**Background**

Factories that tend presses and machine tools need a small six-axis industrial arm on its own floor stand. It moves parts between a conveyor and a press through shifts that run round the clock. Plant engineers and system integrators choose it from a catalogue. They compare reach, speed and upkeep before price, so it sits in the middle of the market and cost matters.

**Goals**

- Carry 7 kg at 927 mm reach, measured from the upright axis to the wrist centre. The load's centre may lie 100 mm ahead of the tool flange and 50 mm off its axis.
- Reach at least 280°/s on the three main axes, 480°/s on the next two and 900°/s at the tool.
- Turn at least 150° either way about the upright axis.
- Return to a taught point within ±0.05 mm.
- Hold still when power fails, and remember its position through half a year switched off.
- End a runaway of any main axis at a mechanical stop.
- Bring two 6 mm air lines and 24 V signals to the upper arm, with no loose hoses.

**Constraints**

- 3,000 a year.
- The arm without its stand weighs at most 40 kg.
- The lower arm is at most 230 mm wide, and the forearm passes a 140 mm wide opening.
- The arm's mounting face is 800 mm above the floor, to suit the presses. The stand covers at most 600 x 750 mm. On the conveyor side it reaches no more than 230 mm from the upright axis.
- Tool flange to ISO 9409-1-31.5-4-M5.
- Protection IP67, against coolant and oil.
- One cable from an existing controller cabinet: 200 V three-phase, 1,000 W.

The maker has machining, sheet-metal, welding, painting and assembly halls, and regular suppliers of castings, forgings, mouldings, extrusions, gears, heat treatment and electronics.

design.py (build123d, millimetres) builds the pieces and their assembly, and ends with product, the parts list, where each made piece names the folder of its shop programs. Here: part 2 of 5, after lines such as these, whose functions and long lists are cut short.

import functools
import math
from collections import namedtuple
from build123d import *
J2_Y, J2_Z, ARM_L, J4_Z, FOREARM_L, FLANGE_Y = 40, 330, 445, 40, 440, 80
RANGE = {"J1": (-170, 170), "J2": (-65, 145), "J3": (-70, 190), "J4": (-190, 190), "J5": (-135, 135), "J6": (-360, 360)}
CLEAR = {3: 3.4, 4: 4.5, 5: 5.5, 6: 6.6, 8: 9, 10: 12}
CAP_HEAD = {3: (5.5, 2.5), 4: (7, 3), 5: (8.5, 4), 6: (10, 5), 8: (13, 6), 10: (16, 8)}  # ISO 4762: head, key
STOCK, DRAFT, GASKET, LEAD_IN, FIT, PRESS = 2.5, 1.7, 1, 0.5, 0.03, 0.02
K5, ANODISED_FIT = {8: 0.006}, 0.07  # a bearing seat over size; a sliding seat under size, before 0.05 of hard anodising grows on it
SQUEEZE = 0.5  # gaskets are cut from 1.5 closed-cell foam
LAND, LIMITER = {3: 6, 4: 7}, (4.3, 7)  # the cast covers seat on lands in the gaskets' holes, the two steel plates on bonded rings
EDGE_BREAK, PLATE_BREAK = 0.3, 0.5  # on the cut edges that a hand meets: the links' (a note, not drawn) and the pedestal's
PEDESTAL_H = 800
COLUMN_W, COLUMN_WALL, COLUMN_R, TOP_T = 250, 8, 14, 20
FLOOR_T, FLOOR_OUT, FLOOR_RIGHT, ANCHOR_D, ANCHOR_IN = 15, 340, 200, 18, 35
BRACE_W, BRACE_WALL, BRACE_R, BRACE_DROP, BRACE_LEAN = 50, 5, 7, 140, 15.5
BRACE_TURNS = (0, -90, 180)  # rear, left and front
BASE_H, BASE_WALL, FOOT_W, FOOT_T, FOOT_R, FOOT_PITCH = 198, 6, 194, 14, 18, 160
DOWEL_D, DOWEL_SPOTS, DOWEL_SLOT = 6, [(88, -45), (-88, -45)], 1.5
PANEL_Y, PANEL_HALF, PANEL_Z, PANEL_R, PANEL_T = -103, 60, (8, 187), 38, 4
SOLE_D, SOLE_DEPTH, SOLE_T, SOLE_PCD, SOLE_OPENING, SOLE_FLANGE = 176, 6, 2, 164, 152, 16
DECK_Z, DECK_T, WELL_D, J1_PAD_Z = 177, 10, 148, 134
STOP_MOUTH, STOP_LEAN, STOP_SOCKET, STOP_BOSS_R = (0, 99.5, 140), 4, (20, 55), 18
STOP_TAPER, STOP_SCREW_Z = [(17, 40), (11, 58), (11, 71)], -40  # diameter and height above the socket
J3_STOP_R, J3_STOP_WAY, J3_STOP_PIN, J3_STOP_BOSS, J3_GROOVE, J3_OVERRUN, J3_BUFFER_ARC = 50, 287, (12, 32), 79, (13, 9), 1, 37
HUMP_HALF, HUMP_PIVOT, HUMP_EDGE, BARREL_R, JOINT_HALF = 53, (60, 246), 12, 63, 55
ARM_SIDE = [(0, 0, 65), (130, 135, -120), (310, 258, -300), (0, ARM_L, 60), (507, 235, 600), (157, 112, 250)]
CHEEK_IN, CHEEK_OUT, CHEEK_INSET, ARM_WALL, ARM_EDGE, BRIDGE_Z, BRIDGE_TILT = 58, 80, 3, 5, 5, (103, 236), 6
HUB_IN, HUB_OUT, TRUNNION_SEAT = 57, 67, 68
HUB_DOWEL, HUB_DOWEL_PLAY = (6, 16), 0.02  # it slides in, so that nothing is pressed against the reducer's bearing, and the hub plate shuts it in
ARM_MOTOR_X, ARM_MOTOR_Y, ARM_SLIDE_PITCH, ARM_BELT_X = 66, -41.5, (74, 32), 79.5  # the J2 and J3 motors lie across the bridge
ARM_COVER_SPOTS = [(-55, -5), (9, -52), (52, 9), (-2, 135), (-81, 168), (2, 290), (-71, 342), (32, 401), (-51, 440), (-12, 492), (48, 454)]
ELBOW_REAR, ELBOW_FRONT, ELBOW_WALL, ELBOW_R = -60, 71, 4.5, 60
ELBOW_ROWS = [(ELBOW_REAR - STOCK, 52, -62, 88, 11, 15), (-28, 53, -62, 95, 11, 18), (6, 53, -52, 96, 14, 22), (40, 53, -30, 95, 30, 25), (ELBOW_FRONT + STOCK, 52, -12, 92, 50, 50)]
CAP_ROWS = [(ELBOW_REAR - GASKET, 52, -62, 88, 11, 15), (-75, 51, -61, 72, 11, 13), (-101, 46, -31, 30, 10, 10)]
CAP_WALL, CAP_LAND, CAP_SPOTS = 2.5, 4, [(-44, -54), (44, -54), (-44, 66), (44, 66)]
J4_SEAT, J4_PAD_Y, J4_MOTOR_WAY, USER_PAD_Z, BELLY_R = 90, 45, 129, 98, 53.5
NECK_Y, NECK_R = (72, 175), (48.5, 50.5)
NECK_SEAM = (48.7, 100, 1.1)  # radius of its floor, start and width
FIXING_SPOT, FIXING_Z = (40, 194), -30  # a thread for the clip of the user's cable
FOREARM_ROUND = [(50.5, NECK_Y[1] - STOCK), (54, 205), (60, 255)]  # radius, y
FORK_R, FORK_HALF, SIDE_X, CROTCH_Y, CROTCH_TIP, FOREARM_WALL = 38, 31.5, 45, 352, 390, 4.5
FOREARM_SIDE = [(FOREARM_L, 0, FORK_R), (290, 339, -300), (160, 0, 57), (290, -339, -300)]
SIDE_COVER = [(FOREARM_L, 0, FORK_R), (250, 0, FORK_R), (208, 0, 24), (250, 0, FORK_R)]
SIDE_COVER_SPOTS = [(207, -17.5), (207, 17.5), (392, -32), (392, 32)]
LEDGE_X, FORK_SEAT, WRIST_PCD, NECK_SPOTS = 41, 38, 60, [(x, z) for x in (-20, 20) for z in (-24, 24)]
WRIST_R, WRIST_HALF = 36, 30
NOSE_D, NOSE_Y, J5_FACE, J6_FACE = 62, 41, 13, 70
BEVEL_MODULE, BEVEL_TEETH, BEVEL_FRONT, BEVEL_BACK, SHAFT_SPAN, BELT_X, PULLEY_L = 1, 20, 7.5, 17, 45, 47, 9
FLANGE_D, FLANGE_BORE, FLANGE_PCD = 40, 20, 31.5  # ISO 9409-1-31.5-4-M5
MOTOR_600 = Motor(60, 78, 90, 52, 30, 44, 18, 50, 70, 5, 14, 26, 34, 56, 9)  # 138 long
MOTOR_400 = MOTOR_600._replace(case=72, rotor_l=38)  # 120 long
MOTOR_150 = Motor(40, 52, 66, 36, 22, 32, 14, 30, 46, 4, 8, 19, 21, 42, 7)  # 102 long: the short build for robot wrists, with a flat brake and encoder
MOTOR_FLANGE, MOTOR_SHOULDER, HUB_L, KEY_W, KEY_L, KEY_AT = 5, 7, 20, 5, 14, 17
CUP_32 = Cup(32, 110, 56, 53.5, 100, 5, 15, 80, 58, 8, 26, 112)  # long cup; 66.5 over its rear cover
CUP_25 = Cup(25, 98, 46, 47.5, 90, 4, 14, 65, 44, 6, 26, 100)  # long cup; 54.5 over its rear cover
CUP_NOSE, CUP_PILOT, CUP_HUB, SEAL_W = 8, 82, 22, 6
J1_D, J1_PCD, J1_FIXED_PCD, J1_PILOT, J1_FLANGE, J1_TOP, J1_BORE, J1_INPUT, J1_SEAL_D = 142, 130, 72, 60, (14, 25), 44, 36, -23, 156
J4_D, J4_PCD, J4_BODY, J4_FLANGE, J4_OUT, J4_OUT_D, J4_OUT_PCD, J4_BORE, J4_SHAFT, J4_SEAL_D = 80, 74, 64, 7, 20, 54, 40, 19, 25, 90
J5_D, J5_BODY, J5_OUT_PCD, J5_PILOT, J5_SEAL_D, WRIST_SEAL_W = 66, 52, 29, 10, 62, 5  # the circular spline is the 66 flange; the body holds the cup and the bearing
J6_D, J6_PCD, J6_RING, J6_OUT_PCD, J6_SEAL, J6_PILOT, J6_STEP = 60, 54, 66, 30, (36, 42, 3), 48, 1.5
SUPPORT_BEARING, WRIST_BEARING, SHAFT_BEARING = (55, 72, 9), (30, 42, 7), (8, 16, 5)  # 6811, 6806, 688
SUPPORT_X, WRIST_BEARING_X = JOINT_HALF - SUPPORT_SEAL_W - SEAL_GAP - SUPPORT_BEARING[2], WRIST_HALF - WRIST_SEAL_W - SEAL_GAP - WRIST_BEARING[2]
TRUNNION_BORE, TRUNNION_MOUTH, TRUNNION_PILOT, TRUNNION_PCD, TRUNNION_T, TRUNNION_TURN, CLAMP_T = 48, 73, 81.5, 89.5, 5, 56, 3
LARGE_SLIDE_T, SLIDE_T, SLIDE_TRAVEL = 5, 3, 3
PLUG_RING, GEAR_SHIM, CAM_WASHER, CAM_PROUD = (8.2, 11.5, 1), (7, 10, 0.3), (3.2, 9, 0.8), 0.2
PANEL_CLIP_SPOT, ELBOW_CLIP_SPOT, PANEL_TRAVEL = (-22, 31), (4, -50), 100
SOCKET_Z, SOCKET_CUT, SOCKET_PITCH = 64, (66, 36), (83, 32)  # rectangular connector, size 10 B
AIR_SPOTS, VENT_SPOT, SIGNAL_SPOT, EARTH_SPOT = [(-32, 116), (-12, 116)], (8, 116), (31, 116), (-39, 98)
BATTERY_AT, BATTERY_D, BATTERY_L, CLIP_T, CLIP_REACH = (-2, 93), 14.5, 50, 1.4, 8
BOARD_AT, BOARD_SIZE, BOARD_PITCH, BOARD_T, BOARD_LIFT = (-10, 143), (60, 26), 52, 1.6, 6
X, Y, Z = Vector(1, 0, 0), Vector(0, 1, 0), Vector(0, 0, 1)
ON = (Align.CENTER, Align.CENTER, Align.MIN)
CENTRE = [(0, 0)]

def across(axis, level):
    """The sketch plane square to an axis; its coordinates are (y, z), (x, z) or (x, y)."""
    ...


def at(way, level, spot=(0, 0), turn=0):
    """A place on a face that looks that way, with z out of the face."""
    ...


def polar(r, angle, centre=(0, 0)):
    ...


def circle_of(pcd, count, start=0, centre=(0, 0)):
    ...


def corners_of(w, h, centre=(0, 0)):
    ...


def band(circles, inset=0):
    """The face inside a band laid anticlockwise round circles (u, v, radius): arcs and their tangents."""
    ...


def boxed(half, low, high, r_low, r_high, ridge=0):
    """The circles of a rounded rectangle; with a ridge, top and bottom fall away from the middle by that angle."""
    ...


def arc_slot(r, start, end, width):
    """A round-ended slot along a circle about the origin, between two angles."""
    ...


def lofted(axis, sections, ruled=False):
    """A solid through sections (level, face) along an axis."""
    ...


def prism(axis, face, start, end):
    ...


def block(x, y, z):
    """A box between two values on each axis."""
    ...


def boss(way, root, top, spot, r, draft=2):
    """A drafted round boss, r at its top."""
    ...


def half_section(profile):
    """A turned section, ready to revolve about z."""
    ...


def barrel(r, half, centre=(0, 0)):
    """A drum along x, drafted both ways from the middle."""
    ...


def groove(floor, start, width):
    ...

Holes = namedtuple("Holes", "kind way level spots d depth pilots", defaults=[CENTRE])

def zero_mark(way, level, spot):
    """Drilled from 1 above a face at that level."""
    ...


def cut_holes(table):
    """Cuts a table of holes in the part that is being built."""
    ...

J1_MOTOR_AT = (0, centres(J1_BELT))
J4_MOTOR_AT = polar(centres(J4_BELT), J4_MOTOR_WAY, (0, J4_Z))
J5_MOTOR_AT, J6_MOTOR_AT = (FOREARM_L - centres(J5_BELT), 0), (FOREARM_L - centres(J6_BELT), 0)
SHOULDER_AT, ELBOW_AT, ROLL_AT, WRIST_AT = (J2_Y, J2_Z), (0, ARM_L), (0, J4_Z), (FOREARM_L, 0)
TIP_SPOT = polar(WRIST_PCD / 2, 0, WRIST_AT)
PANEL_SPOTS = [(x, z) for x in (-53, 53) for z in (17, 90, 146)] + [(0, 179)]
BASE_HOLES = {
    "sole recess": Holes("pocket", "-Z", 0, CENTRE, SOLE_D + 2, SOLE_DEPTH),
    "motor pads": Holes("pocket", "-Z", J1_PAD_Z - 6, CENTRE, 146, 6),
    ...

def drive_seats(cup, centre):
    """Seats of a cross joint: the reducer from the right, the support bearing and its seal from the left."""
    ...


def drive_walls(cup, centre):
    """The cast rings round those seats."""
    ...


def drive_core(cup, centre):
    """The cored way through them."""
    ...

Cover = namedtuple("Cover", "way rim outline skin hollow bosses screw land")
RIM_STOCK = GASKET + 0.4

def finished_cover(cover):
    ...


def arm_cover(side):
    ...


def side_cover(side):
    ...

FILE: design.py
def elbow_cap():
    (rim, *mouth), (crease, *middle), (end, *back) = CAP_ROWS
    skin = lofted("Y", [(rim + RIM_STOCK, band(boxed(*mouth))), (crease, band(boxed(*middle))), (end, band(boxed(*back)))], ruled=True)
    skin = skin.fillet(4, [edge for edge in skin.edges() if abs((edge % 0.5).Y) < 0.01 and (edge @ 0.5).Y < rim - 1])
    hollow = lofted("Y", [(rim + RIM_STOCK, band(boxed(*mouth), CAP_WALL + 0.5)), (crease + 0.5, band(boxed(*middle), CAP_WALL + 0.5)), (end + CAP_WALL, band(boxed(*back), CAP_WALL - 0.5))], ruled=True)
    return Cover("-Y", rim, band(boxed(*mouth)), skin, hollow, [(spot, 7) for spot in CAP_SPOTS], 4, CAP_LAND)


def make_right_arm_cover():
    return finished_cover(arm_cover(1))


def make_left_arm_cover():
    return finished_cover(arm_cover(-1))


def make_right_forearm_cover():
    return finished_cover(side_cover(1))


def make_left_forearm_cover():
    return finished_cover(side_cover(-1))


def make_elbow_cap():
    return finished_cover(elbow_cap())


# ---------------------------------------------------------------- elbow housing
USER_AIR_SPOTS, USER_SIGNAL_SPOT = [(22, -26), (22, -6)], (22, 16)
J3_PIN_ENDS = J3_STOP_WAY - RANGE["J3"][1] - J3_OVERRUN, J3_STOP_WAY - RANGE["J3"][0] + J3_OVERRUN  # where the pin stands as it meets a buffer
ELBOW_HOLES = {
    **drive_seats(CUP_25, (0, 0)),
    "J4 bore": Holes("bore", "+Y", J4_SEAT, [ROLL_AT], J4_BODY, 30),
    "J4 screws": Holes("tap", "+Y", J4_SEAT, circle_of(J4_PCD, 12, 0, ROLL_AT), 3, 10),
    "cap screws": Holes("tap", "-Y", ELBOW_REAR, CAP_SPOTS, 4, 9),
    "clip screw": Holes("tap", "-Y", ELBOW_REAR, [ELBOW_CLIP_SPOT], 4, 7),
    "motor pads": Holes("sink", "-Y", J4_PAD_Y - 4, [(-26, 29), (-17, 15)], 20, 4),
    "motor plate screws": Holes("tap", "-Y", J4_PAD_Y, [(-26, 29), (-17, 15)], 4, 8.5),
    "air seats": Holes("sink", "+Z", USER_PAD_Z + 3, USER_AIR_SPOTS, 16, 3),
    "air ports": Holes("tap fine", "+Z", USER_PAD_Z, USER_AIR_SPOTS, 10, 10),
    "socket seat": Holes("sink", "+Z", USER_PAD_Z + 3, [USER_SIGNAL_SPOT], 20, 3),
    "signal socket": Holes("tap fine", "+Z", USER_PAD_Z, [USER_SIGNAL_SPOT], 12, 10),
    "J3 mark": zero_mark("-X", -ELBOW_ROWS[2][1], (0, ELBOW_R + 5)),
    "J4 mark": zero_mark("+Z", ELBOW_ROWS[-1][3] + 0.5, (0, ELBOW_FRONT - 4)),
}


def stop_groove(inset=0):
    return arc_slot(J3_STOP_R, J3_PIN_ENDS[0] - J3_BUFFER_ARC, J3_PIN_ENDS[1] + J3_BUFFER_ARC, J3_GROOVE[0] - 2 * inset)


def elbow_body(inset):
    return lofted("Y", [(y, band(boxed(*row, DRAFT), inset)) for y, *row in ELBOW_ROWS])


@functools.cache
def elbow_outside():
    with BuildPart() as body:
        add(elbow_body(0))
        add(barrel(ELBOW_R, JOINT_HALF + STOCK))
        with Locations(at("+Y", ELBOW_FRONT, ROLL_AT)):
            Cylinder(J4_D / 2 + STOCK, J4_SEAT + STOCK - ELBOW_FRONT, align=ON)
        pad = [(26, 85, 4), (24, USER_PAD_Z - 2, 4), (-32, USER_PAD_Z - 2, 4), (-36, 85, 4)]
        add(lofted("X", [(-35, band(pad, 1.1)), (0, band(pad)), (35, band(pad, 1.1))], ruled=True))
    return body.part


@functools.cache
def elbow_room():
    """What the core leaves hollow."""
    with BuildPart() as room:
        add(elbow_body(ELBOW_WALL))
        split(bisect_by=across("Y", ELBOW_FRONT - 7))
        with Locations(at("+X", 0, turn=90)):  # the belly is cored out to an even wall
            Cylinder(BELLY_R, 2 * JOINT_HALF - 20)
        add(drive_walls(CUP_25, (0, 0)), mode=Mode.SUBTRACT)
        with Locations(at("-X", J3_GROOVE[1] + 3.5 - JOINT_HALF)):  # the floor of the stop's groove
            Cylinder(ELBOW_R - 1, 20, align=ON, mode=Mode.SUBTRACT)
        for x, z in CAP_SPOTS:
            add(prism("Y", band([(x, z, 5.5), (x * 1.25, z * 1.2 if z < 0 else z, 9)]), ELBOW_REAR - 5, ELBOW_REAR + 14), mode=Mode.SUBTRACT)
        x, z = ELBOW_CLIP_SPOT
        add(prism("Y", band([(x, z, 4.5), (x, z - 10, 4.5)]), ELBOW_REAR - 5, ELBOW_REAR + 12), mode=Mode.SUBTRACT)
        for x, z in ELBOW_HOLES["motor pads"].spots:
            add(boss("-Y", ELBOW_FRONT, J4_PAD_Y - STOCK, (x, z), 6), mode=Mode.SUBTRACT)
            add(prism("Y", band([(x, z, 4), (2.1 * x, J4_Z + 2.1 * (z - J4_Z), 4)]), J4_PAD_Y + 2, ELBOW_FRONT), mode=Mode.SUBTRACT)
        add(drive_core(CUP_25, (0, 0)))
        with Locations(at("+Y", J4_SEAT - 30 + STOCK, ROLL_AT)):
            Cylinder(J4_BODY / 2 - STOCK, 35, align=ON)
    return room.part


def make_elbow_housing():
    with BuildPart() as elbow:
        add(elbow_outside())
        add(elbow_room(), mode=Mode.SUBTRACT)
        add(block((-JOINT_HALF, JOINT_HALF), (ELBOW_REAR, J4_SEAT), (-100, 120)), mode=Mode.INTERSECT)
        r = J4_D / 2  # the spigot that carries the J4 reducer
        add(at("+Y", 0, ROLL_AT) * Solid.revolve(half_section([(r, ELBOW_FRONT), (r + 19, ELBOW_FRONT), (r + 19, J4_SEAT), (r, J4_SEAT)]), 360, Axis.Z), mode=Mode.SUBTRACT)
        add(prism("X", stop_groove(), -JOINT_HALF, J3_GROOVE[1] - JOINT_HALF), mode=Mode.SUBTRACT)
        cut_holes(ELBOW_HOLES)
    return elbow.part


# ---------------------------------------------------------------- forearm
NECK_WEB, NECK_PILOT, NECK_MOUTH, NECK_EYE = (J4_SEAT + J4_OUT, J4_SEAT + J4_OUT + 7), 52, 47, 22
J4_SEAL_Y = J4_SEAT - 1  # its lip runs on the reducer's steel flange
NECK_ROOM = [(0, NECK_WEB[0] + 9), (NECK_MOUTH / 2 + 1, NECK_WEB[0] + 9), (30, NECK_WEB[0] + 6.2), (44.5, NECK_WEB[0] + 6.2, 3), (45.5, NECK_Y[1] - 14, 3), (0, NECK_Y[1] - 14)]
NECK_PROFILE = [(NECK_R[0], NECK_Y[0], 0.5), (NECK_R[1], NECK_Y[1] - 20), (NECK_R[1], NECK_Y[1], 0.5), (NECK_PILOT / 2 - FIT / 2, NECK_Y[1]), (NECK_PILOT / 2 - FIT / 2, NECK_Y[1] + 4, 0.5),
                (NECK_MOUTH / 2, NECK_Y[1] + 4, 0.5), (NECK_MOUTH / 2, NECK_WEB[1]), (NECK_EYE / 2, NECK_WEB[1]), (NECK_EYE / 2, NECK_WEB[0]),
                (J4_OUT_D / 2, NECK_WEB[0]), (J4_OUT_D / 2, NECK_WEB[0] - 2, 0.5), (J4_D / 2 + 1.5, NECK_WEB[0] - 2), (J4_D / 2 + 1.5, J4_SEAL_Y + SEAL_W),
                (J4_SEAL_D / 2, J4_SEAL_Y + SEAL_W), (J4_SEAL_D / 2, NECK_Y[0], 0.5)]
SMALL_DOWEL, LINK_DOWEL, J4_DOWEL_SPOT, NECK_DOWEL_SPOT = (3, 10), (4, 12), polar(J4_OUT_PCD / 2, 15), (32, 0)
J4_DOWEL_IN, J5_DOWEL_IN, J6_DOWEL_IN = 4.5, 6.5, 5  # each is pressed so far into its bare link, on an anvil, and slides into a slot of the reducer's output
NECK_HOLES = {
    "output screws": Holes("drill", "-Z", NECK_WEB[0], circle_of(J4_OUT_PCD, 12), CLEAR[3], NECK_WEB[1] - NECK_WEB[0]),
    "forearm screws": Holes("tap", "+Z", NECK_Y[1], NECK_SPOTS, 5, 10),
    "output dowel": Holes("ream", "-Z", NECK_WEB[0], [J4_DOWEL_SPOT], SMALL_DOWEL[0] - PRESS, J4_DOWEL_IN + 0.5),
    "forearm dowel": Holes("ream", "+Z", NECK_Y[1], [NECK_DOWEL_SPOT], LINK_DOWEL[0] - PRESS, 8),
    "J4 mark": zero_mark("-Y", -NECK_R[0], (0, NECK_Y[0] + 4)),
}


def make_forearm_neck():
    """Its axis is z."""
    with BuildPart() as neck:
        revolve(half_section(NECK_PROFILE), Axis.Z)
        revolve(half_section(NECK_ROOM), Axis.Z, mode=Mode.SUBTRACT)
        revolve(groove(*NECK_SEAM), Axis.Z, mode=Mode.SUBTRACT)
        cut_holes(NECK_HOLES)
    return neck.part


BULKHEAD_Y, BULKHEAD_R, BACK_FACE, SIDE_FROM, SLIDE_POCKET, SLIDE_Z, PLUG_Y, PLUG_D = NECK_Y[1] + 8, 37, 6, 183, (239, 346, 32, 5.5), 26.5, 355, 11
FOREARM_HOLES = {
    "neck pilot": Holes("bore", "-Y", NECK_Y[1], CENTRE, NECK_PILOT, BULKHEAD_Y + STOCK - NECK_Y[1]),
    "neck screws": Holes("drill", "-Y", NECK_Y[1], NECK_SPOTS, CLEAR[5], BULKHEAD_Y + STOCK - NECK_Y[1]),
    "neck dowel": Holes("slot", "-Y", NECK_Y[1], [NECK_DOWEL_SPOT], LINK_DOWEL[0], 6),
    "J5 mark": zero_mark("+Z", FORK_R, (-FORK_HALF - 5.5, FOREARM_L)),
    "driver holes": Holes("sink", "+Y", CROTCH_TIP - 15, NECK_SPOTS, PLUG_D, CROTCH_TIP - 15 - PLUG_Y + 1),
    "fixing seat": Holes("sink", "-Z", FIXING_Z - 9, [FIXING_SPOT], 6, 9),
    "fixing thread": Holes("tap", "-Z", FIXING_Z, [FIXING_SPOT], 4, 8),
}
for name, way, side, motor_at, count in (("right", "+X", 1, J5_MOTOR_AT, 8), ("left", "-X", -1, J6_MOTOR_AT, 4)):
    FOREARM_HOLES |= {
        name + " recess": Holes("pocket", way, side * SIDE_X, [WRIST_AT], J5_D + 1, SIDE_X - FORK_SEAT),
        name + " bore": Holes("bore", way, side * FORK_SEAT, [WRIST_AT], J5_BODY, FORK_SEAT - FORK_HALF + 1),
        name + " flange screws": Holes("tap through", way, side * FORK_SEAT, circle_of(WRIST_PCD, count, 180 / count, WRIST_AT), 3, FORK_SEAT - FORK_HALF),
        name + " tip screw": Holes("tap through", way, side * FORK_SEAT, [TIP_SPOT], 3, FORK_SEAT - FORK_HALF),
        name + " slide screws": Holes("tap through", way, side * LEDGE_X, [(motor_at[0], z) for z in (-SLIDE_Z, SLIDE_Z)], 4, 7),
        name + " cover screws": Holes("tap", way, side * SIDE_X, SIDE_COVER_SPOTS, 3, 7),
    }


def forearm_body(inset):
    """Round behind, and flattened above and below toward the fork."""
    with BuildPart() as body:
        with BuildSketch():
            with BuildLine():
                swell = Spline([(r - inset, y) for r, y in FOREARM_ROUND], tangents=[(0.03, 1), (0, 1)])
                Polyline(swell @ 1, ((swell @ 1).X, 500), (0, 500), (0, (swell @ 0).Y), swell @ 0)
            make_face()
        revolve(axis=Axis.Y)
        add(prism("X", band(FOREARM_SIDE, inset), -70, 70), mode=Mode.INTERSECT)
    return body.part


def fork_gap(wall=0):
    """Open both ways from the parting z = 0, with a wedge-shaped crotch."""
    end = band(boxed(FORK_HALF + 1.2, CROTCH_Y - 1, 520, 6, 6), -wall)
    return lofted("Z", [(-42, end), (0, band(boxed(FORK_HALF, CROTCH_TIP, 520, 6, 6), -wall)), (42, end)], ruled=True)


def forearm_sides(x):
    return [block((side * x, side * 80), (SIDE_FROM + x - SIDE_X, 500), (-70, 70)) for side in (1, -1)]


@functools.cache
def forearm_outside():
    shell = forearm_body(0)
    with BuildPart() as body:
        add(shell)
        add(fork_gap(), mode=Mode.SUBTRACT)
        fillet(body.edges(Select.NEW), 2.5)
        add(forearm_sides(SIDE_X + STOCK), mode=Mode.SUBTRACT)
    return body.part


@functools.cache
def forearm_room():
    """What the core leaves hollow."""
    inside = forearm_body(FOREARM_WALL)
    window = MOTOR_150.frame / 2 + 1.5
    with BuildPart() as room:
        add(inside)
        add(prism("Z", band(boxed(SIDE_X - 10, BULKHEAD_Y + STOCK, CROTCH_TIP - 12, 3, 3)), -60, 60), mode=Mode.INTERSECT)
        add(fork_gap(7), mode=Mode.SUBTRACT)
        add([boss("-Y", CROTCH_TIP, PLUG_Y - 1, spot, 9.5, 1) for spot in NECK_SPOTS], mode=Mode.SUBTRACT)
        add([block((i * (LEDGE_X - 7), i * 50), (SLIDE_POCKET[0] - 4, 400), (-60, 60)) for i in (1, -1)], mode=Mode.SUBTRACT)
        add(prism("X", band([(340, 4 - window, 4), (340, window - 4, 4), (232, 0, window)]), -SIDE_X - 8, SIDE_X + 8))
    return room.part


def forearm_eyes():
    """Cored holes: toward the neck, and through both cheeks."""
    return [Solid.make_cylinder(NECK_PILOT / 2 - STOCK, 25, Plane(at("+Y", NECK_Y[1] - 10))), Solid.make_cylinder(J5_BODY / 2 - STOCK, 110, Plane(at("+X", -55, WRIST_AT)))]


def make_forearm():
    with BuildPart() as forearm:
        add(forearm_outside())
        add(forearm_room(), mode=Mode.SUBTRACT)
        add(forearm_eyes() + forearm_sides(SIDE_X), mode=Mode.SUBTRACT)
        split(bisect_by=Plane(at("+Y", NECK_Y[1])))
        with Locations(at("+Y", BULKHEAD_Y)):  # back face for the heads of the neck screws
            Cylinder(BULKHEAD_R, BACK_FACE, align=ON, mode=Mode.SUBTRACT)
        start, end, half, corner = SLIDE_POCKET
        for side in (1, -1):
            with BuildSketch(across("X", side * LEDGE_X)):
                with Locations(((start + end) / 2, 0)):
                    RectangleRounded(end - start, 2 * half, corner)
            extrude(amount=side * 12, mode=Mode.SUBTRACT)
        cut_holes(FOREARM_HOLES)
    return forearm.part


# ---------------------------------------------------------------- wrist housing
SLEEVE_D, GEAR_ROOM_D, GEAR_ROOM_X = 22, 38, 3
# Eight M4 at 4.5 kN hold 63 N m by friction, against J5's peak of 34; they keep clear of the pinion, and a dowel clocks the joint.
J5_OUT_SPOTS, J5_DOWEL_SPOT = [polar(J5_OUT_PCD / 2, angle) for angle in range(75, 286, 30)], (-9, 0)
WRIST_HOLES = {
    "seal seat": Holes("bore", "+X", WRIST_HALF, CENTRE, J5_SEAL_D, WRIST_SEAL_W),
    "reducer room": Holes("pocket", "+X", WRIST_HALF - WRIST_SEAL_W, CENTRE, J5_BODY + 2, WRIST_HALF - WRIST_SEAL_W - J5_FACE),
    "output pilot": Holes("bore", "+X", J5_FACE, CENTRE, J5_PILOT, J5_FACE - GEAR_ROOM_X),
    "output screws": Holes("drill", "+X", J5_FACE, J5_OUT_SPOTS, CLEAR[4], J5_FACE - GEAR_ROOM_X),
    "output dowel": Holes("ream", "+X", J5_FACE, [J5_DOWEL_SPOT], LINK_DOWEL[0] - PRESS, J5_DOWEL_IN + 0.5),
    "gear room": Holes("pocket", "-X", -WRIST_HALF, CENTRE, GEAR_ROOM_D, WRIST_HALF + GEAR_ROOM_X),
    "bearing seat": Holes("bore", "-X", -WRIST_HALF, CENTRE, WRIST_BEARING[1] - PRESS, WRIST_HALF - WRIST_BEARING_X),
    "sleeve bore": Holes("bore", "+Y", NOSE_Y, CENTRE, SLEEVE_D, NOSE_Y - 3.5),
    "nose screws": Holes("tap", "+Y", NOSE_Y, circle_of(J6_PCD, 6, 30), 3, 7.5),
    "J5 mark": zero_mark("+Z", WRIST_R - 0.8, (4 - WRIST_HALF, 0)),
}


@functools.cache
def wrist_outside():
    with BuildPart() as body:
        add(barrel(WRIST_R, WRIST_HALF + 1.5))
        with Locations(at("+Y", 0)):
            Cylinder(NOSE_D / 2, NOSE_Y + 1.5, align=ON)
    return body.part


def make_wrist_housing():
    with BuildPart() as wrist:
        add(wrist_outside())
        add(block((-WRIST_HALF, WRIST_HALF), (-50, NOSE_Y), (-50, 50)), mode=Mode.INTERSECT)
        cut_holes(WRIST_HOLES)
    return wrist.part


# ---------------------------------------------------------------- turned pieces; their axis is z
def turned(profile, holes={}):
    with BuildPart() as piece:
        revolve(half_section(profile), Axis.Z)
        cut_holes(holes)
    return piece.part


def shaft_r(d):
    """The radius of what slides into a bore of size d."""
    return (d - FIT) / 2


def seat_r(d):
    """The radius of a seat on which a bearing of bore d is pressed."""
    return (d + K5[d]) / 2


def journal_r(d):
    """The radius of what is hard anodised and then slides into a bore of size d."""
    return (d - ANODISED_FIT) / 2


# The input shaft of J2 and J3 plugs into its reducer once the arm is on; z runs from the output face. One screw draws pulley, shaft and cam together.
INPUT_PLUG, INPUT_COLLAR, INPUT_SHOULDER, KEY_DEPTH = (-24, -6), 19, HUB_OUT + CLAMP_T + 1 - HUB_IN, 3
INPUT_END, INPUT_KEYS = INPUT_SHOULDER + HUB_L - 1, (sum(INPUT_PLUG) / 2, INPUT_SHOULDER + KEY_AT - MOTOR_SHOULDER)
INPUT_PROFILE = [(CLEAR[5] / 2, INPUT_PLUG[0]), (shaft_r(MOTOR_600.shaft), INPUT_PLUG[0], 0.5), (shaft_r(MOTOR_600.shaft), INPUT_PLUG[1]), (INPUT_COLLAR / 2, INPUT_PLUG[1], 0.3),
                 (INPUT_COLLAR / 2, INPUT_SHOULDER, 0.3), (shaft_r(MOTOR_600.shaft), INPUT_SHOULDER), (shaft_r(MOTOR_600.shaft), INPUT_END, 0.5), (CLEAR[5] / 2, INPUT_END)]


def key_seat(z=KEY_AT):
    return Pos(MOTOR_600.shaft / 2 - KEY_DEPTH, 0, z) * Rot(0, 90, 0)


def make_input_shaft():
    with BuildPart() as shaft:
        revolve(half_section(INPUT_PROFILE), Axis.Z)
        add([key_seat(z) * parallel_key() for z in INPUT_KEYS], mode=Mode.SUBTRACT)
    return shaft.part


def clamp_profile(cup):
    """A washer plate whose spigot centres the cheek on the reducer's output; it covers the dowel."""
    r, rim, end = shaft_r(cup.out_bore), cup.out_pcd / 2 + 7.5, HUB_IN - HUB_OUT - 5
    return [(0, end), (r, end, 0.8), (r, 0), (rim, 0, 0.3), (rim, CLAMP_T, 0.5), (0, CLAMP_T)]


def clamp_holes(cup):
    return {"screws": Holes("drill", "+Z", CLAMP_T, circle_of(cup.out_pcd, 8), CLEAR[cup.out_screw], CLAMP_T),
            "input shaft": Holes("drill", "+Z", CLAMP_T, CENTRE, INPUT_COLLAR + 1, CLAMP_T + HUB_OUT - HUB_IN + 5)}


def make_j2_hub_plate():
    return turned(clamp_profile(CUP_32), clamp_holes(CUP_32))


def make_j3_hub_plate():
    return turned(clamp_profile(CUP_25), clamp_holes(CUP_25))


EAR_R, TRUNNION_END, TRUNNION_STEP = 5, SUPPORT_X - 1 - TRUNNION_SEAT, CHEEK_IN - 1 - TRUNNION_SEAT
TRUNNION_PROFILE = [(TRUNNION_BORE / 2, TRUNNION_END, 1), (journal_r(SUPPORT_BEARING[0]), TRUNNION_END, 1), (journal_r(SUPPORT_BEARING[0]), TRUNNION_STEP),
                    (journal_r(TRUNNION_PILOT), TRUNNION_STEP, 0.5), (journal_r(TRUNNION_PILOT), 0), (TRUNNION_PCD / 2 + EAR_R, 0), (TRUNNION_PCD / 2 + EAR_R, TRUNNION_T),
                    (TRUNNION_MOUTH / 2, TRUNNION_T, 1.5), (TRUNNION_MOUTH / 2, -1), (TRUNNION_BORE / 2, TRUNNION_STEP + 2)]
TRUNNION_GROOVE = (39.6, -7, 2)  # radius, start and width, for an O-ring 78 x 1.5
TRUNNION_HOLES = {"screws": Holes("drill", "+Z", TRUNNION_T, circle_of(TRUNNION_PCD, 4), CLEAR[4], TRUNNION_T)}


def trunnion_ears():
    with BuildSketch() as ears:
        Circle(TRUNNION_PILOT / 2 + 0.75)
        with PolarLocations(TRUNNION_PCD / 2 - 0.5, 4):
            Circle(EAR_R + 0.3)
        fillet([v for v in ears.vertices() if math.hypot(v.X, v.Y) < TRUNNION_PCD / 2], 6)
    return ears.face()


def make_trunnion():
    """The support bearing of J2 or J3 and its seal run on it; the harness passes through its middle."""
    ears = trunnion_ears()
    with BuildPart() as trunnion:
        revolve(half_section(TRUNNION_PROFILE), Axis.Z)
        extrude(ears, amount=40, both=True, mode=Mode.INTERSECT)
        revolve(groove(*TRUNNION_GROOVE), Axis.Z, mode=Mode.SUBTRACT)
        cut_holes(TRUNNION_HOLES)
    return trunnion.part


# Two bearing seats back to back, for a bevel shaft; z runs from the wrist centre.
SEAT_R = (SHAFT_BEARING[1] - PRESS / 2) / 2
SHAFT_SEATS = [(SEAT_R, SHAFT_SPAN, 0.3), (SEAT_R, SHAFT_SPAN - SHAFT_BEARING[2]), (7, SHAFT_SPAN - SHAFT_BEARING[2]),
               (7, BEVEL_BACK + SHAFT_BEARING[2]), (SEAT_R, BEVEL_BACK + SHAFT_BEARING[2]), (SEAT_R, BEVEL_BACK, 0.3)]
SLEEVE_PROFILE = [(shaft_r(SLEEVE_D), BEVEL_BACK, 0.5), (shaft_r(SLEEVE_D), NOSE_Y), (J6_D / 2, NOSE_Y, 0.3), (J6_D / 2, SHAFT_SPAN - J6_STEP, 0.3),
                  (shaft_r(J6_PILOT), SHAFT_SPAN - J6_STEP), (shaft_r(J6_PILOT), SHAFT_SPAN, 0.3), *SHAFT_SEATS]
SLEEVE_HOLES = {"screws": Holes("drill", "+Z", SHAFT_SPAN, circle_of(J6_PCD, 6, 30), CLEAR[3], SHAFT_SPAN - NOSE_Y)}
PIVOT_PROFILE = [(journal_r(WRIST_BEARING[0]), BEVEL_BACK, 0.8), (journal_r(WRIST_BEARING[0]), FORK_HALF + 1), (journal_r(J5_BODY), FORK_HALF + 1, 0.5), (journal_r(J5_BODY), FORK_SEAT),
                 (J5_D / 2, FORK_SEAT, 0.3), (J5_D / 2, SHAFT_SPAN, 0.3), *SHAFT_SEATS]


def fork_flange_holes(count):
    """The screws lie sunk, because the tip of the side cover seats on the flange."""
    spots = circle_of(WRIST_PCD, count, 180 / count)
    return {"heads": Holes("sink", "+Z", SHAFT_SPAN, spots, 7, SHAFT_SPAN - FORK_SEAT - 4), "screws": Holes("drill", "+Z", SHAFT_SPAN, spots + [polar(WRIST_PCD / 2, 0)], CLEAR[3], SHAFT_SPAN - FORK_SEAT)}


PIVOT_HOLES = fork_flange_holes(4)
NOSE_END, NOSE_SEAT, NOSE_BOSS = J6_RING + 7, J6_RING + 3.5, 47.5
NOSE_PROFILE = [(J6_PILOT / 2, J6_RING - J6_STEP, 0.3), (J6_D / 2, J6_RING - J6_STEP, 0.3), (J6_D / 2, NOSE_SEAT, 0.3), (NOSE_BOSS / 2, NOSE_SEAT), (NOSE_BOSS / 2, NOSE_END, 0.8), (FLANGE_D / 2 + 0.3, NOSE_END, 0.3),
                (FLANGE_D / 2 + 0.3, J6_RING + J6_SEAL[2]), (J6_SEAL[1] / 2, J6_RING + J6_SEAL[2]), (J6_SEAL[1] / 2, J6_RING, 0.3), (J6_PILOT / 2, J6_RING)]
NOSE_HOLES = {"screws": Holes("drill", "+Z", NOSE_SEAT, circle_of(J6_PCD, 6, 30), CLEAR[3], NOSE_SEAT - J6_RING + J6_STEP),
              "J6 mark": zero_mark("+Z", NOSE_SEAT, (J6_PCD / 2, 0))}  # in line with the flange's pin hole
FLANGE_FIXING = [polar(J6_OUT_PCD / 2, quarter + off) for quarter in (90, 180, 270) for off in (-15, 15)]
FLANGE_SEAT, FLANGE_DOWEL_SPOT = J6_FACE + 5, polar(14, 22.5)
FLANGE_PROFILE = [(FLANGE_BORE / 2, J6_FACE, 0.4), (FLANGE_D / 2, J6_FACE, 0.4), (FLANGE_D / 2, FLANGE_Y, 0.5), (FLANGE_BORE / 2, FLANGE_Y, 0.5)]
FLANGE_HOLES = {"tool screws": Holes("tap through", "+Z", FLANGE_Y, circle_of(FLANGE_PCD, 4, 45), 5, FLANGE_Y - J6_FACE),  # ISO 9409-1-31.5-4-M5
                "tool pin": Holes("ream", "+Z", FLANGE_Y, [(FLANGE_PCD / 2, 0)], 5, 6),
                "dowel": Holes("ream", "-Z", J6_FACE, [FLANGE_DOWEL_SPOT], SMALL_DOWEL[0] - PRESS, J6_DOWEL_IN + 0.5),
                "heads": Holes("sink", "+Z", FLANGE_Y, FLANGE_FIXING, 6, FLANGE_Y - FLANGE_SEAT),
                "screws": Holes("drill", "+Z", FLANGE_SEAT, FLANGE_FIXING, CLEAR[3], FLANGE_SEAT - J6_FACE)}
GEAR_BORE, GEAR_SEAT, GEAR_DRIVE, GEAR_FLAT, GEAR_PLAY, GEAR_WEB, SHAFT_FLAT = 6.5, 13, 5.6, 2.3, 0.04, 2, 3.3
BEVEL_TIP, SHAFT_END, GEAR_BACK = BEVEL_FRONT + GEAR_WEB + 0.3, BELT_X + PULLEY_L, BEVEL_BACK - GEAR_SHIM[2]
BEARING_SPACER = (8.1, 10, SHAFT_SPAN - BEVEL_BACK - 2 * SHAFT_BEARING[2])  # takes the gear screw's pull past the balls
BEVEL_SHAFT_PROFILE = [(0, BEVEL_TIP), (GEAR_DRIVE / 2, BEVEL_TIP, 0.3), (GEAR_DRIVE / 2, GEAR_SEAT + 0.5), (shaft_r(GEAR_BORE), GEAR_SEAT + 1), (shaft_r(GEAR_BORE), BEVEL_BACK + 0.5),
                       (seat_r(SHAFT_BEARING[0]), BEVEL_BACK + 0.5, 0.3), (seat_r(SHAFT_BEARING[0]), SHAFT_SPAN),
                       (5.2, SHAFT_SPAN), (5.2, BELT_X), (shaft_r(MOTOR_150.shaft), BELT_X), (shaft_r(MOTOR_150.shaft), SHAFT_END, 0.4), (0, SHAFT_END)]
BEVEL_SHAFT_HOLES = {"gear screw": Holes("tap", "-Z", BEVEL_TIP, CENTRE, 3, 7), "end screw": Holes("tap", "+Z", SHAFT_END, CENTRE, 3, 6)}
BEVEL_SHAFT_FLATS = [(GEAR_FLAT, BEVEL_TIP, GEAR_SEAT + 0.4), (SHAFT_FLAT, BELT_X, SHAFT_END)]
J1_TUBE_END = J1_PAD_Z - LARGE_SLIDE_T - 4 - DECK_Z  # it reaches down past the pulley and the motor plate

J1_TUBE_PROFILE = [(13.2, J1_TUBE_END, 0.8), (15.2, J1_TUBE_END, 0.5), (17, J1_TOP, 0.5), (31.4, J1_TOP), (31.5, J1_TOP + 3), (15, J1_TOP + 3, 2)]
J1_TUBE_HOLES = {"screws": Holes("drill", "+Z", J1_TOP + 3, circle_of(54, 3), CLEAR[3], 3)}
J4_INPUT = -38
J4_TUBE_PROFILE = [(7, J4_INPUT - 1), (8.2, J4_INPUT - 1, 0.3), (9, J4_OUT - 2, 0.4), (14.3, J4_OUT - 2), (14.4, J4_OUT), (7.8, J4_OUT, 1)]


STOP_PIN_PROFILE = [(0, -STOP_SOCKET[1]), (shaft_r(STOP_SOCKET[0]), -STOP_SOCKET[1], 1), (shaft_r(STOP_SOCKET[0]), 0),
                    *[(d / 2, z) for d, z in STOP_TAPER[:-1]], (STOP_TAPER[-1][0] / 2, STOP_TAPER[-1][1], 0.5), (0, STOP_TAPER[-1][1])]
STOP_PIN_GROOVE = (8.5, STOP_SCREW_Z - 2.1, 4.15)  # radius, start and width, for the set screw


def make_j1_stop_pin():
    with BuildPart() as pin:
        revolve(half_section(STOP_PIN_PROFILE), Axis.Z)
        revolve(groove(*STOP_PIN_GROOVE), Axis.Z, mode=Mode.SUBTRACT)
    return pin.part


def make_pinion_sleeve():
    return turned(SLEEVE_PROFILE, SLEEVE_HOLES)


def make_wrist_pivot():
    return turned(PIVOT_PROFILE, PIVOT_HOLES)


def make_wrist_nose():
    return turned(NOSE_PROFILE, NOSE_HOLES)


def make_tool_flange():
    return turned(FLANGE_PROFILE, FLANGE_HOLES)


def make_j1_guide_tube():
    return turned(J1_TUBE_PROFILE, J1_TUBE_HOLES)


def make_j4_guide_tube():
    return turned(J4_TUBE_PROFILE)


def make_bevel_shaft():
    with BuildPart() as shaft:
        revolve(half_section(BEVEL_SHAFT_PROFILE), Axis.Z)
        add([block((flat, 6), (-6, 6), (start, end)) for flat, start, end in BEVEL_SHAFT_FLATS], mode=Mode.SUBTRACT)
        cut_holes(BEVEL_SHAFT_HOLES)
    return shaft.part


BEVEL_R, BEVEL_BACKLASH = BEVEL_MODULE * BEVEL_TEETH / 2, 0.1


def bevel_point(height, angle=0):
    """A point of the back cone, so far above the pitch circle."""
    r, z = BEVEL_R + height * math.sqrt(0.5), BEVEL_R - height * math.sqrt(0.5)
    return Vector(r * math.cos(angle), r * math.sin(angle), z)


def bevel_gap():
    """One tooth gap: the involute of the back cone, drawn toward the apex."""
    pitch, involute = BEVEL_R * math.sqrt(2), lambda a: math.tan(a) - a
    base = pitch * math.cos(math.radians(20))
    half = lambda h: math.sqrt(2) * ((math.pi * BEVEL_MODULE + BEVEL_BACKLASH) / (4 * pitch) - involute(math.radians(20)) + involute(math.acos(min(base / (pitch + h), 1))))
    sections = []
    for z in (BEVEL_FRONT - 1, BEVEL_R + 1.5):
        left, right = [[(p := bevel_point(h * BEVEL_MODULE, side * half(h * BEVEL_MODULE))) * (z / p.Z) for h in (-1.25, 0, 1.2)] for side in (1, -1)]
        sections.append(Wire([Edge.make_three_point_arc(*left), Edge.make_line(left[2], right[2]), Edge.make_three_point_arc(*right[::-1]), Edge.make_line(right[0], left[0])]))
    return Solid.make_loft(sections, True)


def mitre_gear():
    """Bought as a cut, hardened and lapped pair, and bored to order; its apex is the origin."""
    tip, heel = bevel_point(BEVEL_MODULE), bevel_point(-2.2 * BEVEL_MODULE)
    with BuildPart() as gear:
        revolve(half_section([(CLEAR[3] / 2, BEVEL_FRONT), (tip.X * BEVEL_FRONT / tip.Z, BEVEL_FRONT), (tip.X, tip.Z), (heel.X, heel.Z), (5.3, 12), (5.2, GEAR_BACK), (CLEAR[3] / 2, GEAR_BACK)]), Axis.Z)
        with PolarLocations(0, BEVEL_TEETH):
            add(bevel_gap(), mode=Mode.SUBTRACT)
        with Locations((0, 0, GEAR_SEAT)):
            Cylinder(GEAR_BORE / 2, GEAR_BACK - GEAR_SEAT, align=ON, mode=Mode.SUBTRACT)
        with BuildSketch(Plane.XY.offset(BEVEL_BACK)):
            Circle((GEAR_DRIVE + GEAR_PLAY) / 2)
            split(bisect_by=Plane.YZ.offset(GEAR_FLAT + GEAR_PLAY / 2), keep=Keep.BOTTOM)
        extrude(amount=BEVEL_FRONT + GEAR_WEB - BEVEL_BACK, mode=Mode.SUBTRACT)
    return gear.part


# ---------------------------------------------------------------- pieces cut from sheet; they lie on z = 0
def plate(outline, thickness, holes={}):
    with BuildPart() as piece:
        extrude(outline, amount=thickness, dir=Z)
        cut_holes(holes)
    return piece.part


def pierced(face, *patterns):
    """A face with patterns (spots, diameter) of round holes."""
    with BuildSketch() as sketch:
        add(face)
        for spots, d in patterns:
            with Locations(*spots):
                Circle(d / 2, mode=Mode.SUBTRACT)
    return sketch.face()


def gasket_outline(circles, inset, width, spots, screw):
    hole = LAND[screw]
    with BuildSketch() as ring:
        add(band(circles, inset))
        with BuildSketch(mode=Mode.SUBTRACT):
            add(band(circles, inset + width))
            with Locations(*spots):
                Circle(hole / 2 + 3.1, mode=Mode.SUBTRACT)
    return pierced(ring.face(), (spots, hole))


PANEL_SHAPE = boxed(PANEL_HALF, *PANEL_Z, 6, PANEL_R)
BOARD_SPOTS = [(BOARD_AT[0] + side * BOARD_PITCH / 2, BOARD_AT[1]) for side in (-1, 1)]
PANEL_HOLES = {"socket screws": Holes("tap through", "+Z", PANEL_T, corners_of(*SOCKET_PITCH, (0, SOCKET_Z)), 4, PANEL_T),
               "earth screw": Holes("tap through", "+Z", PANEL_T, [EARTH_SPOT], 4, PANEL_T),
               "clamp post": Holes("tap through", "+Z", PANEL_T, [PANEL_CLIP_SPOT], 4, PANEL_T),
               "standoffs": Holes("tap through", "+Z", PANEL_T, BOARD_SPOTS, 3, PANEL_T),
               "battery clip": Holes("tap through", "+Z", PANEL_T, [(BATTERY_AT[0], BATTERY_AT[1] + BATTERY_D / 2 + CLIP_REACH)], 3, PANEL_T),
               "air ports": Holes("tap fine", "+Z", PANEL_T, AIR_SPOTS, 10, PANEL_T),
               "relief valve": Holes("tap fine", "+Z", PANEL_T, [VENT_SPOT], 10, PANEL_T),
               "signal socket": Holes("tap fine", "+Z", PANEL_T, [SIGNAL_SPOT], 12, PANEL_T)}
J1_PLATE_HOLES = {"motor screws": Holes("tap through", "+Z", LARGE_SLIDE_T, circle_of(MOTOR_400.pcd, 4, 45, J1_MOTOR_AT), MOTOR_400.screw, LARGE_SLIDE_T)}
ARM_PLATE_HOLES = {"motor screws": Holes("tap through", "+Z", LARGE_SLIDE_T, circle_of(MOTOR_600.pcd, 4, 45), MOTOR_600.screw, LARGE_SLIDE_T)}
TOP_HOLES = {"foot bolts": Holes("tap through", "+Z", TOP_T, corners_of(FOOT_PITCH, FOOT_PITCH), 10, TOP_T),
             "spare holes": Holes("tap through", "+Z", TOP_T, [(104, -15), (104, 30)], 8, TOP_T),
             "dowels": Holes("ream", "+Z", TOP_T, DOWEL_SPOTS, DOWEL_D - PRESS, TOP_T)}


def panel_outline():
    with BuildSketch() as panel:
        add(band(PANEL_SHAPE))
        with Locations((0, SOCKET_Z)):
            RectangleRounded(*SOCKET_CUT, 3, mode=Mode.SUBTRACT)
    return pierced(panel.face(), (PANEL_SPOTS, CLEAR[4]))


def sole_outline():
    return pierced(Face(Wire.make_circle(SOLE_D / 2)), (BASE_HOLES["sole screws"].spots, CLEAR[4]))


def slide_outline(circles, slots, way, screw, *patterns):
    """A motor plate with slots along the belt, for tensioning it."""
    with BuildSketch() as slide:
        add(band(circles))
        with Locations(*slots):
            SlotCenterToCenter(SLIDE_TRAVEL, CLEAR[screw], rotation=way, mode=Mode.SUBTRACT)
    return pierced(slide.face(), *patterns)


def j1_slide_outline():
    """Its rear edge is hollow, to clear the guide tube."""
    right = [(51, 22, 8), (44, 47, 8), (25, 74.3, 7)]
    return slide_outline([(0, 0, -20), *right, *[(-x, y, r) for x, y, r in right[::-1]]], BASE_HOLES["motor plate screws"].spots, 90, 5, ([J1_MOTOR_AT], MOTOR_400.pilot + 0.3))


def arm_slide_outline():
    """The square of the motor, with four slotted ears."""
    (wide, high), frame = ARM_SLIDE_PITCH, MOTOR_600.frame
    with BuildSketch() as slide:
        RectangleRounded(frame + 2, frame, 4)
        with GridLocations(0, high, 1, 2):
            RectangleRounded(wide + 10, 13, 4)
        fillet([v for v in slide.vertices() if abs(abs(v.X) - frame / 2 - 1) < 0.01 and abs(v.Y) < frame / 2 - 5], 2)
        with GridLocations(wide, high, 2, 2):
            SlotCenterToCenter(SLIDE_TRAVEL, CLEAR[4], rotation=90, mode=Mode.SUBTRACT)
    return pierced(slide.face(), (CENTRE, MOTOR_600.pilot + 0.3))


def j4_slide_outline():
    x, z = J4_MOTOR_AT
    motor_spots = circle_of(MOTOR_150.pcd, 2, 45, J4_MOTOR_AT)
    circles = [(-17, 15, 7), (-1, 37, -11), (x + 16, z - 12, 4), (*motor_spots[0], 4.8), (x - 10, z + 10, 10), (*motor_spots[1], 4.8)]
    return slide_outline(circles, ELBOW_HOLES["motor plate screws"].spots, J4_MOTOR_WAY, 4, ([J4_MOTOR_AT], MOTOR_150.pilot + 0.3), (motor_spots, CLEAR[4]))


def wrist_slide_outline():
    return slide_outline(boxed(22, -31.5, 31.5, 6, 6), [(0, -SLIDE_Z), (0, SLIDE_Z)], 0, 4, (CENTRE, MOTOR_150.pilot + 0.3), (circle_of(MOTOR_150.pcd, 4, 45), CLEAR[4]))


def arm_gasket_outline():
    return gasket_outline(ARM_SIDE, CHEEK_INSET, ARM_WALL - 0.5, ARM_COVER_SPOTS, 4)


def forearm_gasket_outline():
    return gasket_outline(SIDE_COVER, 0, 4, SIDE_COVER_SPOTS, 3)


def elbow_gasket_outline():
    return gasket_outline(boxed(*CAP_ROWS[0][1:]), 0.3, ELBOW_WALL, CAP_SPOTS, 4)


def panel_gasket_outline():
    return gasket_outline(PANEL_SHAPE, 0, 5.5, PANEL_SPOTS, 4)


def sole_gasket_outline():
    return pierced(Face(Wire.make_circle(SOLE_D / 2 + 0.6)), (CENTRE, SOLE_OPENING - 1.2), (BASE_HOLES["sole screws"].spots, LIMITER[1]))


def top_outline():
    return band(boxed(COLUMN_W / 2, -COLUMN_W / 2, COLUMN_W / 2, COLUMN_R, COLUMN_R))


FLOOR_ANCHORS = corners_of(FLOOR_OUT + FLOOR_RIGHT - 2 * ANCHOR_IN, 2 * (FLOOR_OUT - ANCHOR_IN), ((FLOOR_RIGHT - FLOOR_OUT) / 2, 0))
FLOOR_VENTS, VENT_D, FLOOR_OPENING = [polar(275, turn - 90) for turn in BRACE_TURNS], CLEAR[6], 180  # under the braces and the column


def floor_outline():
    return pierced(band([(x, y, ANCHOR_IN) for x, y in FLOOR_ANCHORS]), (FLOOR_ANCHORS, ANCHOR_D))


def make_connector_plate():
    return plate(panel_outline(), PANEL_T, PANEL_HOLES)


def make_bottom_cover():
    return plate(sole_outline(), SOLE_T)


def make_j1_motor_plate():
    return plate(j1_slide_outline(), LARGE_SLIDE_T, J1_PLATE_HOLES)


def make_arm_motor_plate():
    return plate(arm_slide_outline(), LARGE_SLIDE_T, ARM_PLATE_HOLES)


def make_j4_motor_plate():
    return plate(j4_slide_outline(), SLIDE_T)


def make_wrist_motor_plate():
    return plate(wrist_slide_outline(), SLIDE_T)


def make_arm_gasket():
    return plate(arm_gasket_outline(), GASKET + SQUEEZE)


def make_forearm_gasket():
    return plate(forearm_gasket_outline(), GASKET + SQUEEZE)


def make_elbow_gasket():
    return plate(elbow_gasket_outline(), GASKET + SQUEEZE)


def make_connector_plate_gasket():
    return plate(panel_gasket_outline(), GASKET + SQUEEZE)


def make_bottom_gasket():
    return plate(sole_gasket_outline(), GASKET + SQUEEZE)


def make_battery_board():
    w, h = BOARD_SIZE
    return plate(pierced(band(boxed(w / 2, -h / 2, h / 2, 2, 2)), ([(-BOARD_PITCH / 2, 0), (BOARD_PITCH / 2, 0)], 3.2)), BOARD_T)


def make_pedestal_top():
    with BuildPart() as top:
        extrude(top_outline(), amount=TOP_T, dir=Z)
        chamfer(top.edges().group_by(Axis.Z)[-1], PLATE_BREAK)
        cut_holes(TOP_HOLES)
    return top.part


def make_floor_plate():
    outline = floor_outline()
    with BuildPart() as floor:
        extrude(outline, amount=FLOOR_T, dir=Z)
        chamfer(floor.edges().group_by(Axis.Z)[-1], PLATE_BREAK)
        Hole(FLOOR_OPENING / 2)
        with Locations(*FLOOR_VENTS):
            Hole(VENT_D / 2)
    return floor.part


COLUMN_L = PEDESTAL_H - TOP_T - FLOOR_T
BRACE_RISE = PEDESTAL_H - BRACE_DROP - FLOOR_T
BRACE_L = BRACE_RISE / math.cos(math.radians(BRACE_LEAN)) - BRACE_W / 2 * math.tan(math.radians(BRACE_LEAN))
BRACE_LAND = 4  # what the long cut leaves of the upper end
BRACE_FOOT = COLUMN_W / 2 + BRACE_L * math.sin(math.radians(BRACE_LEAN)) - (BRACE_W / 2 - BRACE_LAND) * math.cos(math.radians(BRACE_LEAN))


def make_pedestal_column():
    with BuildPart() as column:
        with BuildSketch():
            RectangleRounded(COLUMN_W, COLUMN_W, COLUMN_R)
            offset(amount=-COLUMN_WALL, mode=Mode.SUBTRACT)
        extrude(amount=COLUMN_L)
    return column.part


def make_pedestal_brace():
    with BuildPart() as brace:
        with BuildSketch(Plane.XY.offset(BRACE_L)):
            RectangleRounded(BRACE_W, BRACE_W, BRACE_R)
            offset(amount=-BRACE_WALL, mode=Mode.SUBTRACT)
        extrude(amount=-BRACE_L - BRACE_W)
        split(bisect_by=Plane(Rot(BRACE_LEAN, 0, 0)))
        split(bisect_by=Plane(Pos(0, BRACE_LAND - BRACE_W / 2, BRACE_L) * Rot(90 + BRACE_LEAN, 0, 0)))
    return brace.part


# ---------------------------------------------------------------- bought: servo motors; the flange is z = 0, the shaft points to +z
def motor_screws(motor):
    """The 60 mm frames have through holes, the 40 mm frames threads."""
    spots = circle_of(motor.pcd, 4, 45)
    return Holes("drill", "-Z", -MOTOR_FLANGE, spots, CLEAR[5], MOTOR_FLANGE) if motor.frame == 60 else Holes("tap through", "+Z", 0, spots, 4, 7)


def motor_sockets(motor):
    """Middle, width and length of the keyed power and brake socket, and of the encoder socket."""
    sockets = (-5.5, -motor.case - 11, motor.socket, 14), (5.5, -motor.case - motor.brake_l - 6, 7, 10)
    return [(Vector(x, -(motor.frame + width) / 2, z), width, length) for x, z, width, length in sockets]


def socket_block(motor, which):
    middle, width, length = motor_sockets(motor)[which]
    return block((middle.X - width / 2, middle.X + width / 2), (middle.Y - width / 2, -10), (middle.Z - length / 2, middle.Z + length / 2))


def motor_stator(motor):
    square = MOTOR_FLANGE if motor.frame == 60 else motor.case
    ends, r = (motor.case - motor.rotor_l) / 2 - 0.5, motor.shaft / 2 + 1.55
    with BuildPart() as stator:
        with BuildSketch():
            Rectangle(motor.frame, motor.frame)
            Circle(motor.corner / 2, mode=Mode.INTERSECT)
        extrude(amount=-square)
        revolve(half_section([(0, 2.5), (motor.pilot / 2, 2.5, 0.4), (motor.pilot / 2, -1), (motor.frame / 2 - 0.3, -1), (motor.frame / 2 - 0.3, -motor.case, 1), (0, -motor.case)]), Axis.Z)
        gap = motor.rotor_d / 2 + 0.4
        revolve(half_section([(0, 3), (r, 3), (r, -ends), (gap, -ends), (gap, ends - motor.case), (r, ends - motor.case), (r, -motor.case), (0, -motor.case)]), Axis.Z, mode=Mode.SUBTRACT)
        cut_holes({"screws": motor_screws(motor)})
    return stator.part


def rotor_holes(motor):
    return {"end screw": Holes("tap through", "+Z", motor.reach, CENTRE, 5, 12)} if motor.frame == 60 else {}


def motor_rotor(motor):
    """Shaft, magnets, brake disc and encoder disc."""
    ends, r, s = (motor.case - motor.rotor_l) / 2, motor.shaft / 2 + 1.5, motor.shaft / 2
    disc, code = -motor.case - 3, -motor.case - motor.brake_l - 4
    with BuildPart() as rotor:
        revolve(half_section([(0, motor.reach), (s, motor.reach, 0.4), (s, motor.reach - (HUB_L - 1 if motor.frame == 60 else PULLEY_L)), (r, motor.reach - (HUB_L - 1 if motor.frame == 60 else PULLEY_L)),
                              (r, -ends), (motor.rotor_d / 2, -ends), (motor.rotor_d / 2, ends - motor.case), (r, ends - motor.case), (r, disc), (motor.brake_d / 2 - 4, disc),
                              (motor.brake_d / 2 - 4, disc - 2), (3, disc - 2), (3, code), (11, code), (11, code - 1), (0, code - 1)]), Axis.Z)
        if motor.frame == 60:
            add(key_seat() * parallel_key(), mode=Mode.SUBTRACT)
        else:
            add(block((SHAFT_FLAT, 6), (-6, 6), (motor.reach - PULLEY_L, motor.reach)), mode=Mode.SUBTRACT)
        cut_holes(rotor_holes(motor))
    return rotor.part


def motor_brake(motor):
    top, r = -motor.case, motor.brake_d / 2
    with BuildPart() as brake:
        revolve(half_section([(r - 3, top), (r, top), (r, top - motor.brake_l, 0.8), (3.5, top - motor.brake_l), (3.5, top - 5.2), (r - 3, top - 5.2)]), Axis.Z)
        add(socket_block(motor, 0) - Solid.make_cylinder(r - 1, motor.brake_l, Plane.XY.offset(top - motor.brake_l)))
    return brake.part


def motor_encoder(motor):
    top, r = -motor.case - motor.brake_l, motor.encoder_d / 2
    with BuildPart() as encoder:
        revolve(half_section([(r - 2, top), (r, top), (r, top - motor.encoder_l, 1.5), (0, top - motor.encoder_l), (0, top - 6), (r - 2, top - 6)]), Axis.Z)
        add(socket_block(motor, 1) - Solid.make_cylinder(r - 1, motor.encoder_l, Plane.XY.offset(top - motor.encoder_l)))
    return encoder.part


@functools.cache
def parallel_key():
    return prism("Z", band([((KEY_W - KEY_L) / 2, 0, KEY_W / 2), ((KEY_L - KEY_W) / 2, 0, KEY_W / 2)]), 0, KEY_W)


def keyway(start=0):
    return block((0, MOTOR_600.shaft / 2 + 2.3), (-KEY_W / 2, KEY_W / 2), (start, 60))


# ---------------------------------------------------------------- bought: strain wave units
# Stock cups and cams, in circular splines and housings that are built to the robot maker's order; teeth, rollers, input bearings and their own seals are not drawn
def race(r, z, gap=0):
    """The vee of a crossed roller raceway, from below to above."""
    return [(r + gap, z - 2.5 - gap / 2), (r + 2.5 + 1.5 * gap, z), (r + gap, z + 2.5 + gap / 2)]


def teeth_r(size):
    return size * 2.54 / 2


def cup_output_holes(cup):
    return {"output": Holes("tap through", "+Z", 0, circle_of(cup.out_pcd, 8), cup.out_screw, 13),
            "dowel": Holes("ream", "+Z", 0, [polar(cup.out_pcd / 2, 22.5)], HUB_DOWEL[0] + HUB_DOWEL_PLAY, 6.5)}


def cup_bearing(cup):
    """The outer ring of the output bearing; the unit's output face is z = 0."""
    r, spots, floor = cup.out_d / 2, circle_of(cup.pcd, 12), 14 - cup.length
    return turned([(cup.d / 2, -CUP_NOSE, 0.3), (cup.d / 2, floor), (r + 1.5, floor), (r + 1.5, -17), (r + 0.05, -17), *race(r, -12.5, 0.05), (r + 0.05, -CUP_NOSE)],
                  {"heads": Holes("sink", "+Z", -CUP_NOSE, spots, CAP_HEAD[cup.screw][0] + 0.5, cup.sunk - CUP_NOSE), "screws": Holes("drill", "+Z", 0, spots, CLEAR[cup.screw], cup.length)})


def cup_back(cup):
    return -cup.length - 2 * cup.screw - 0.5
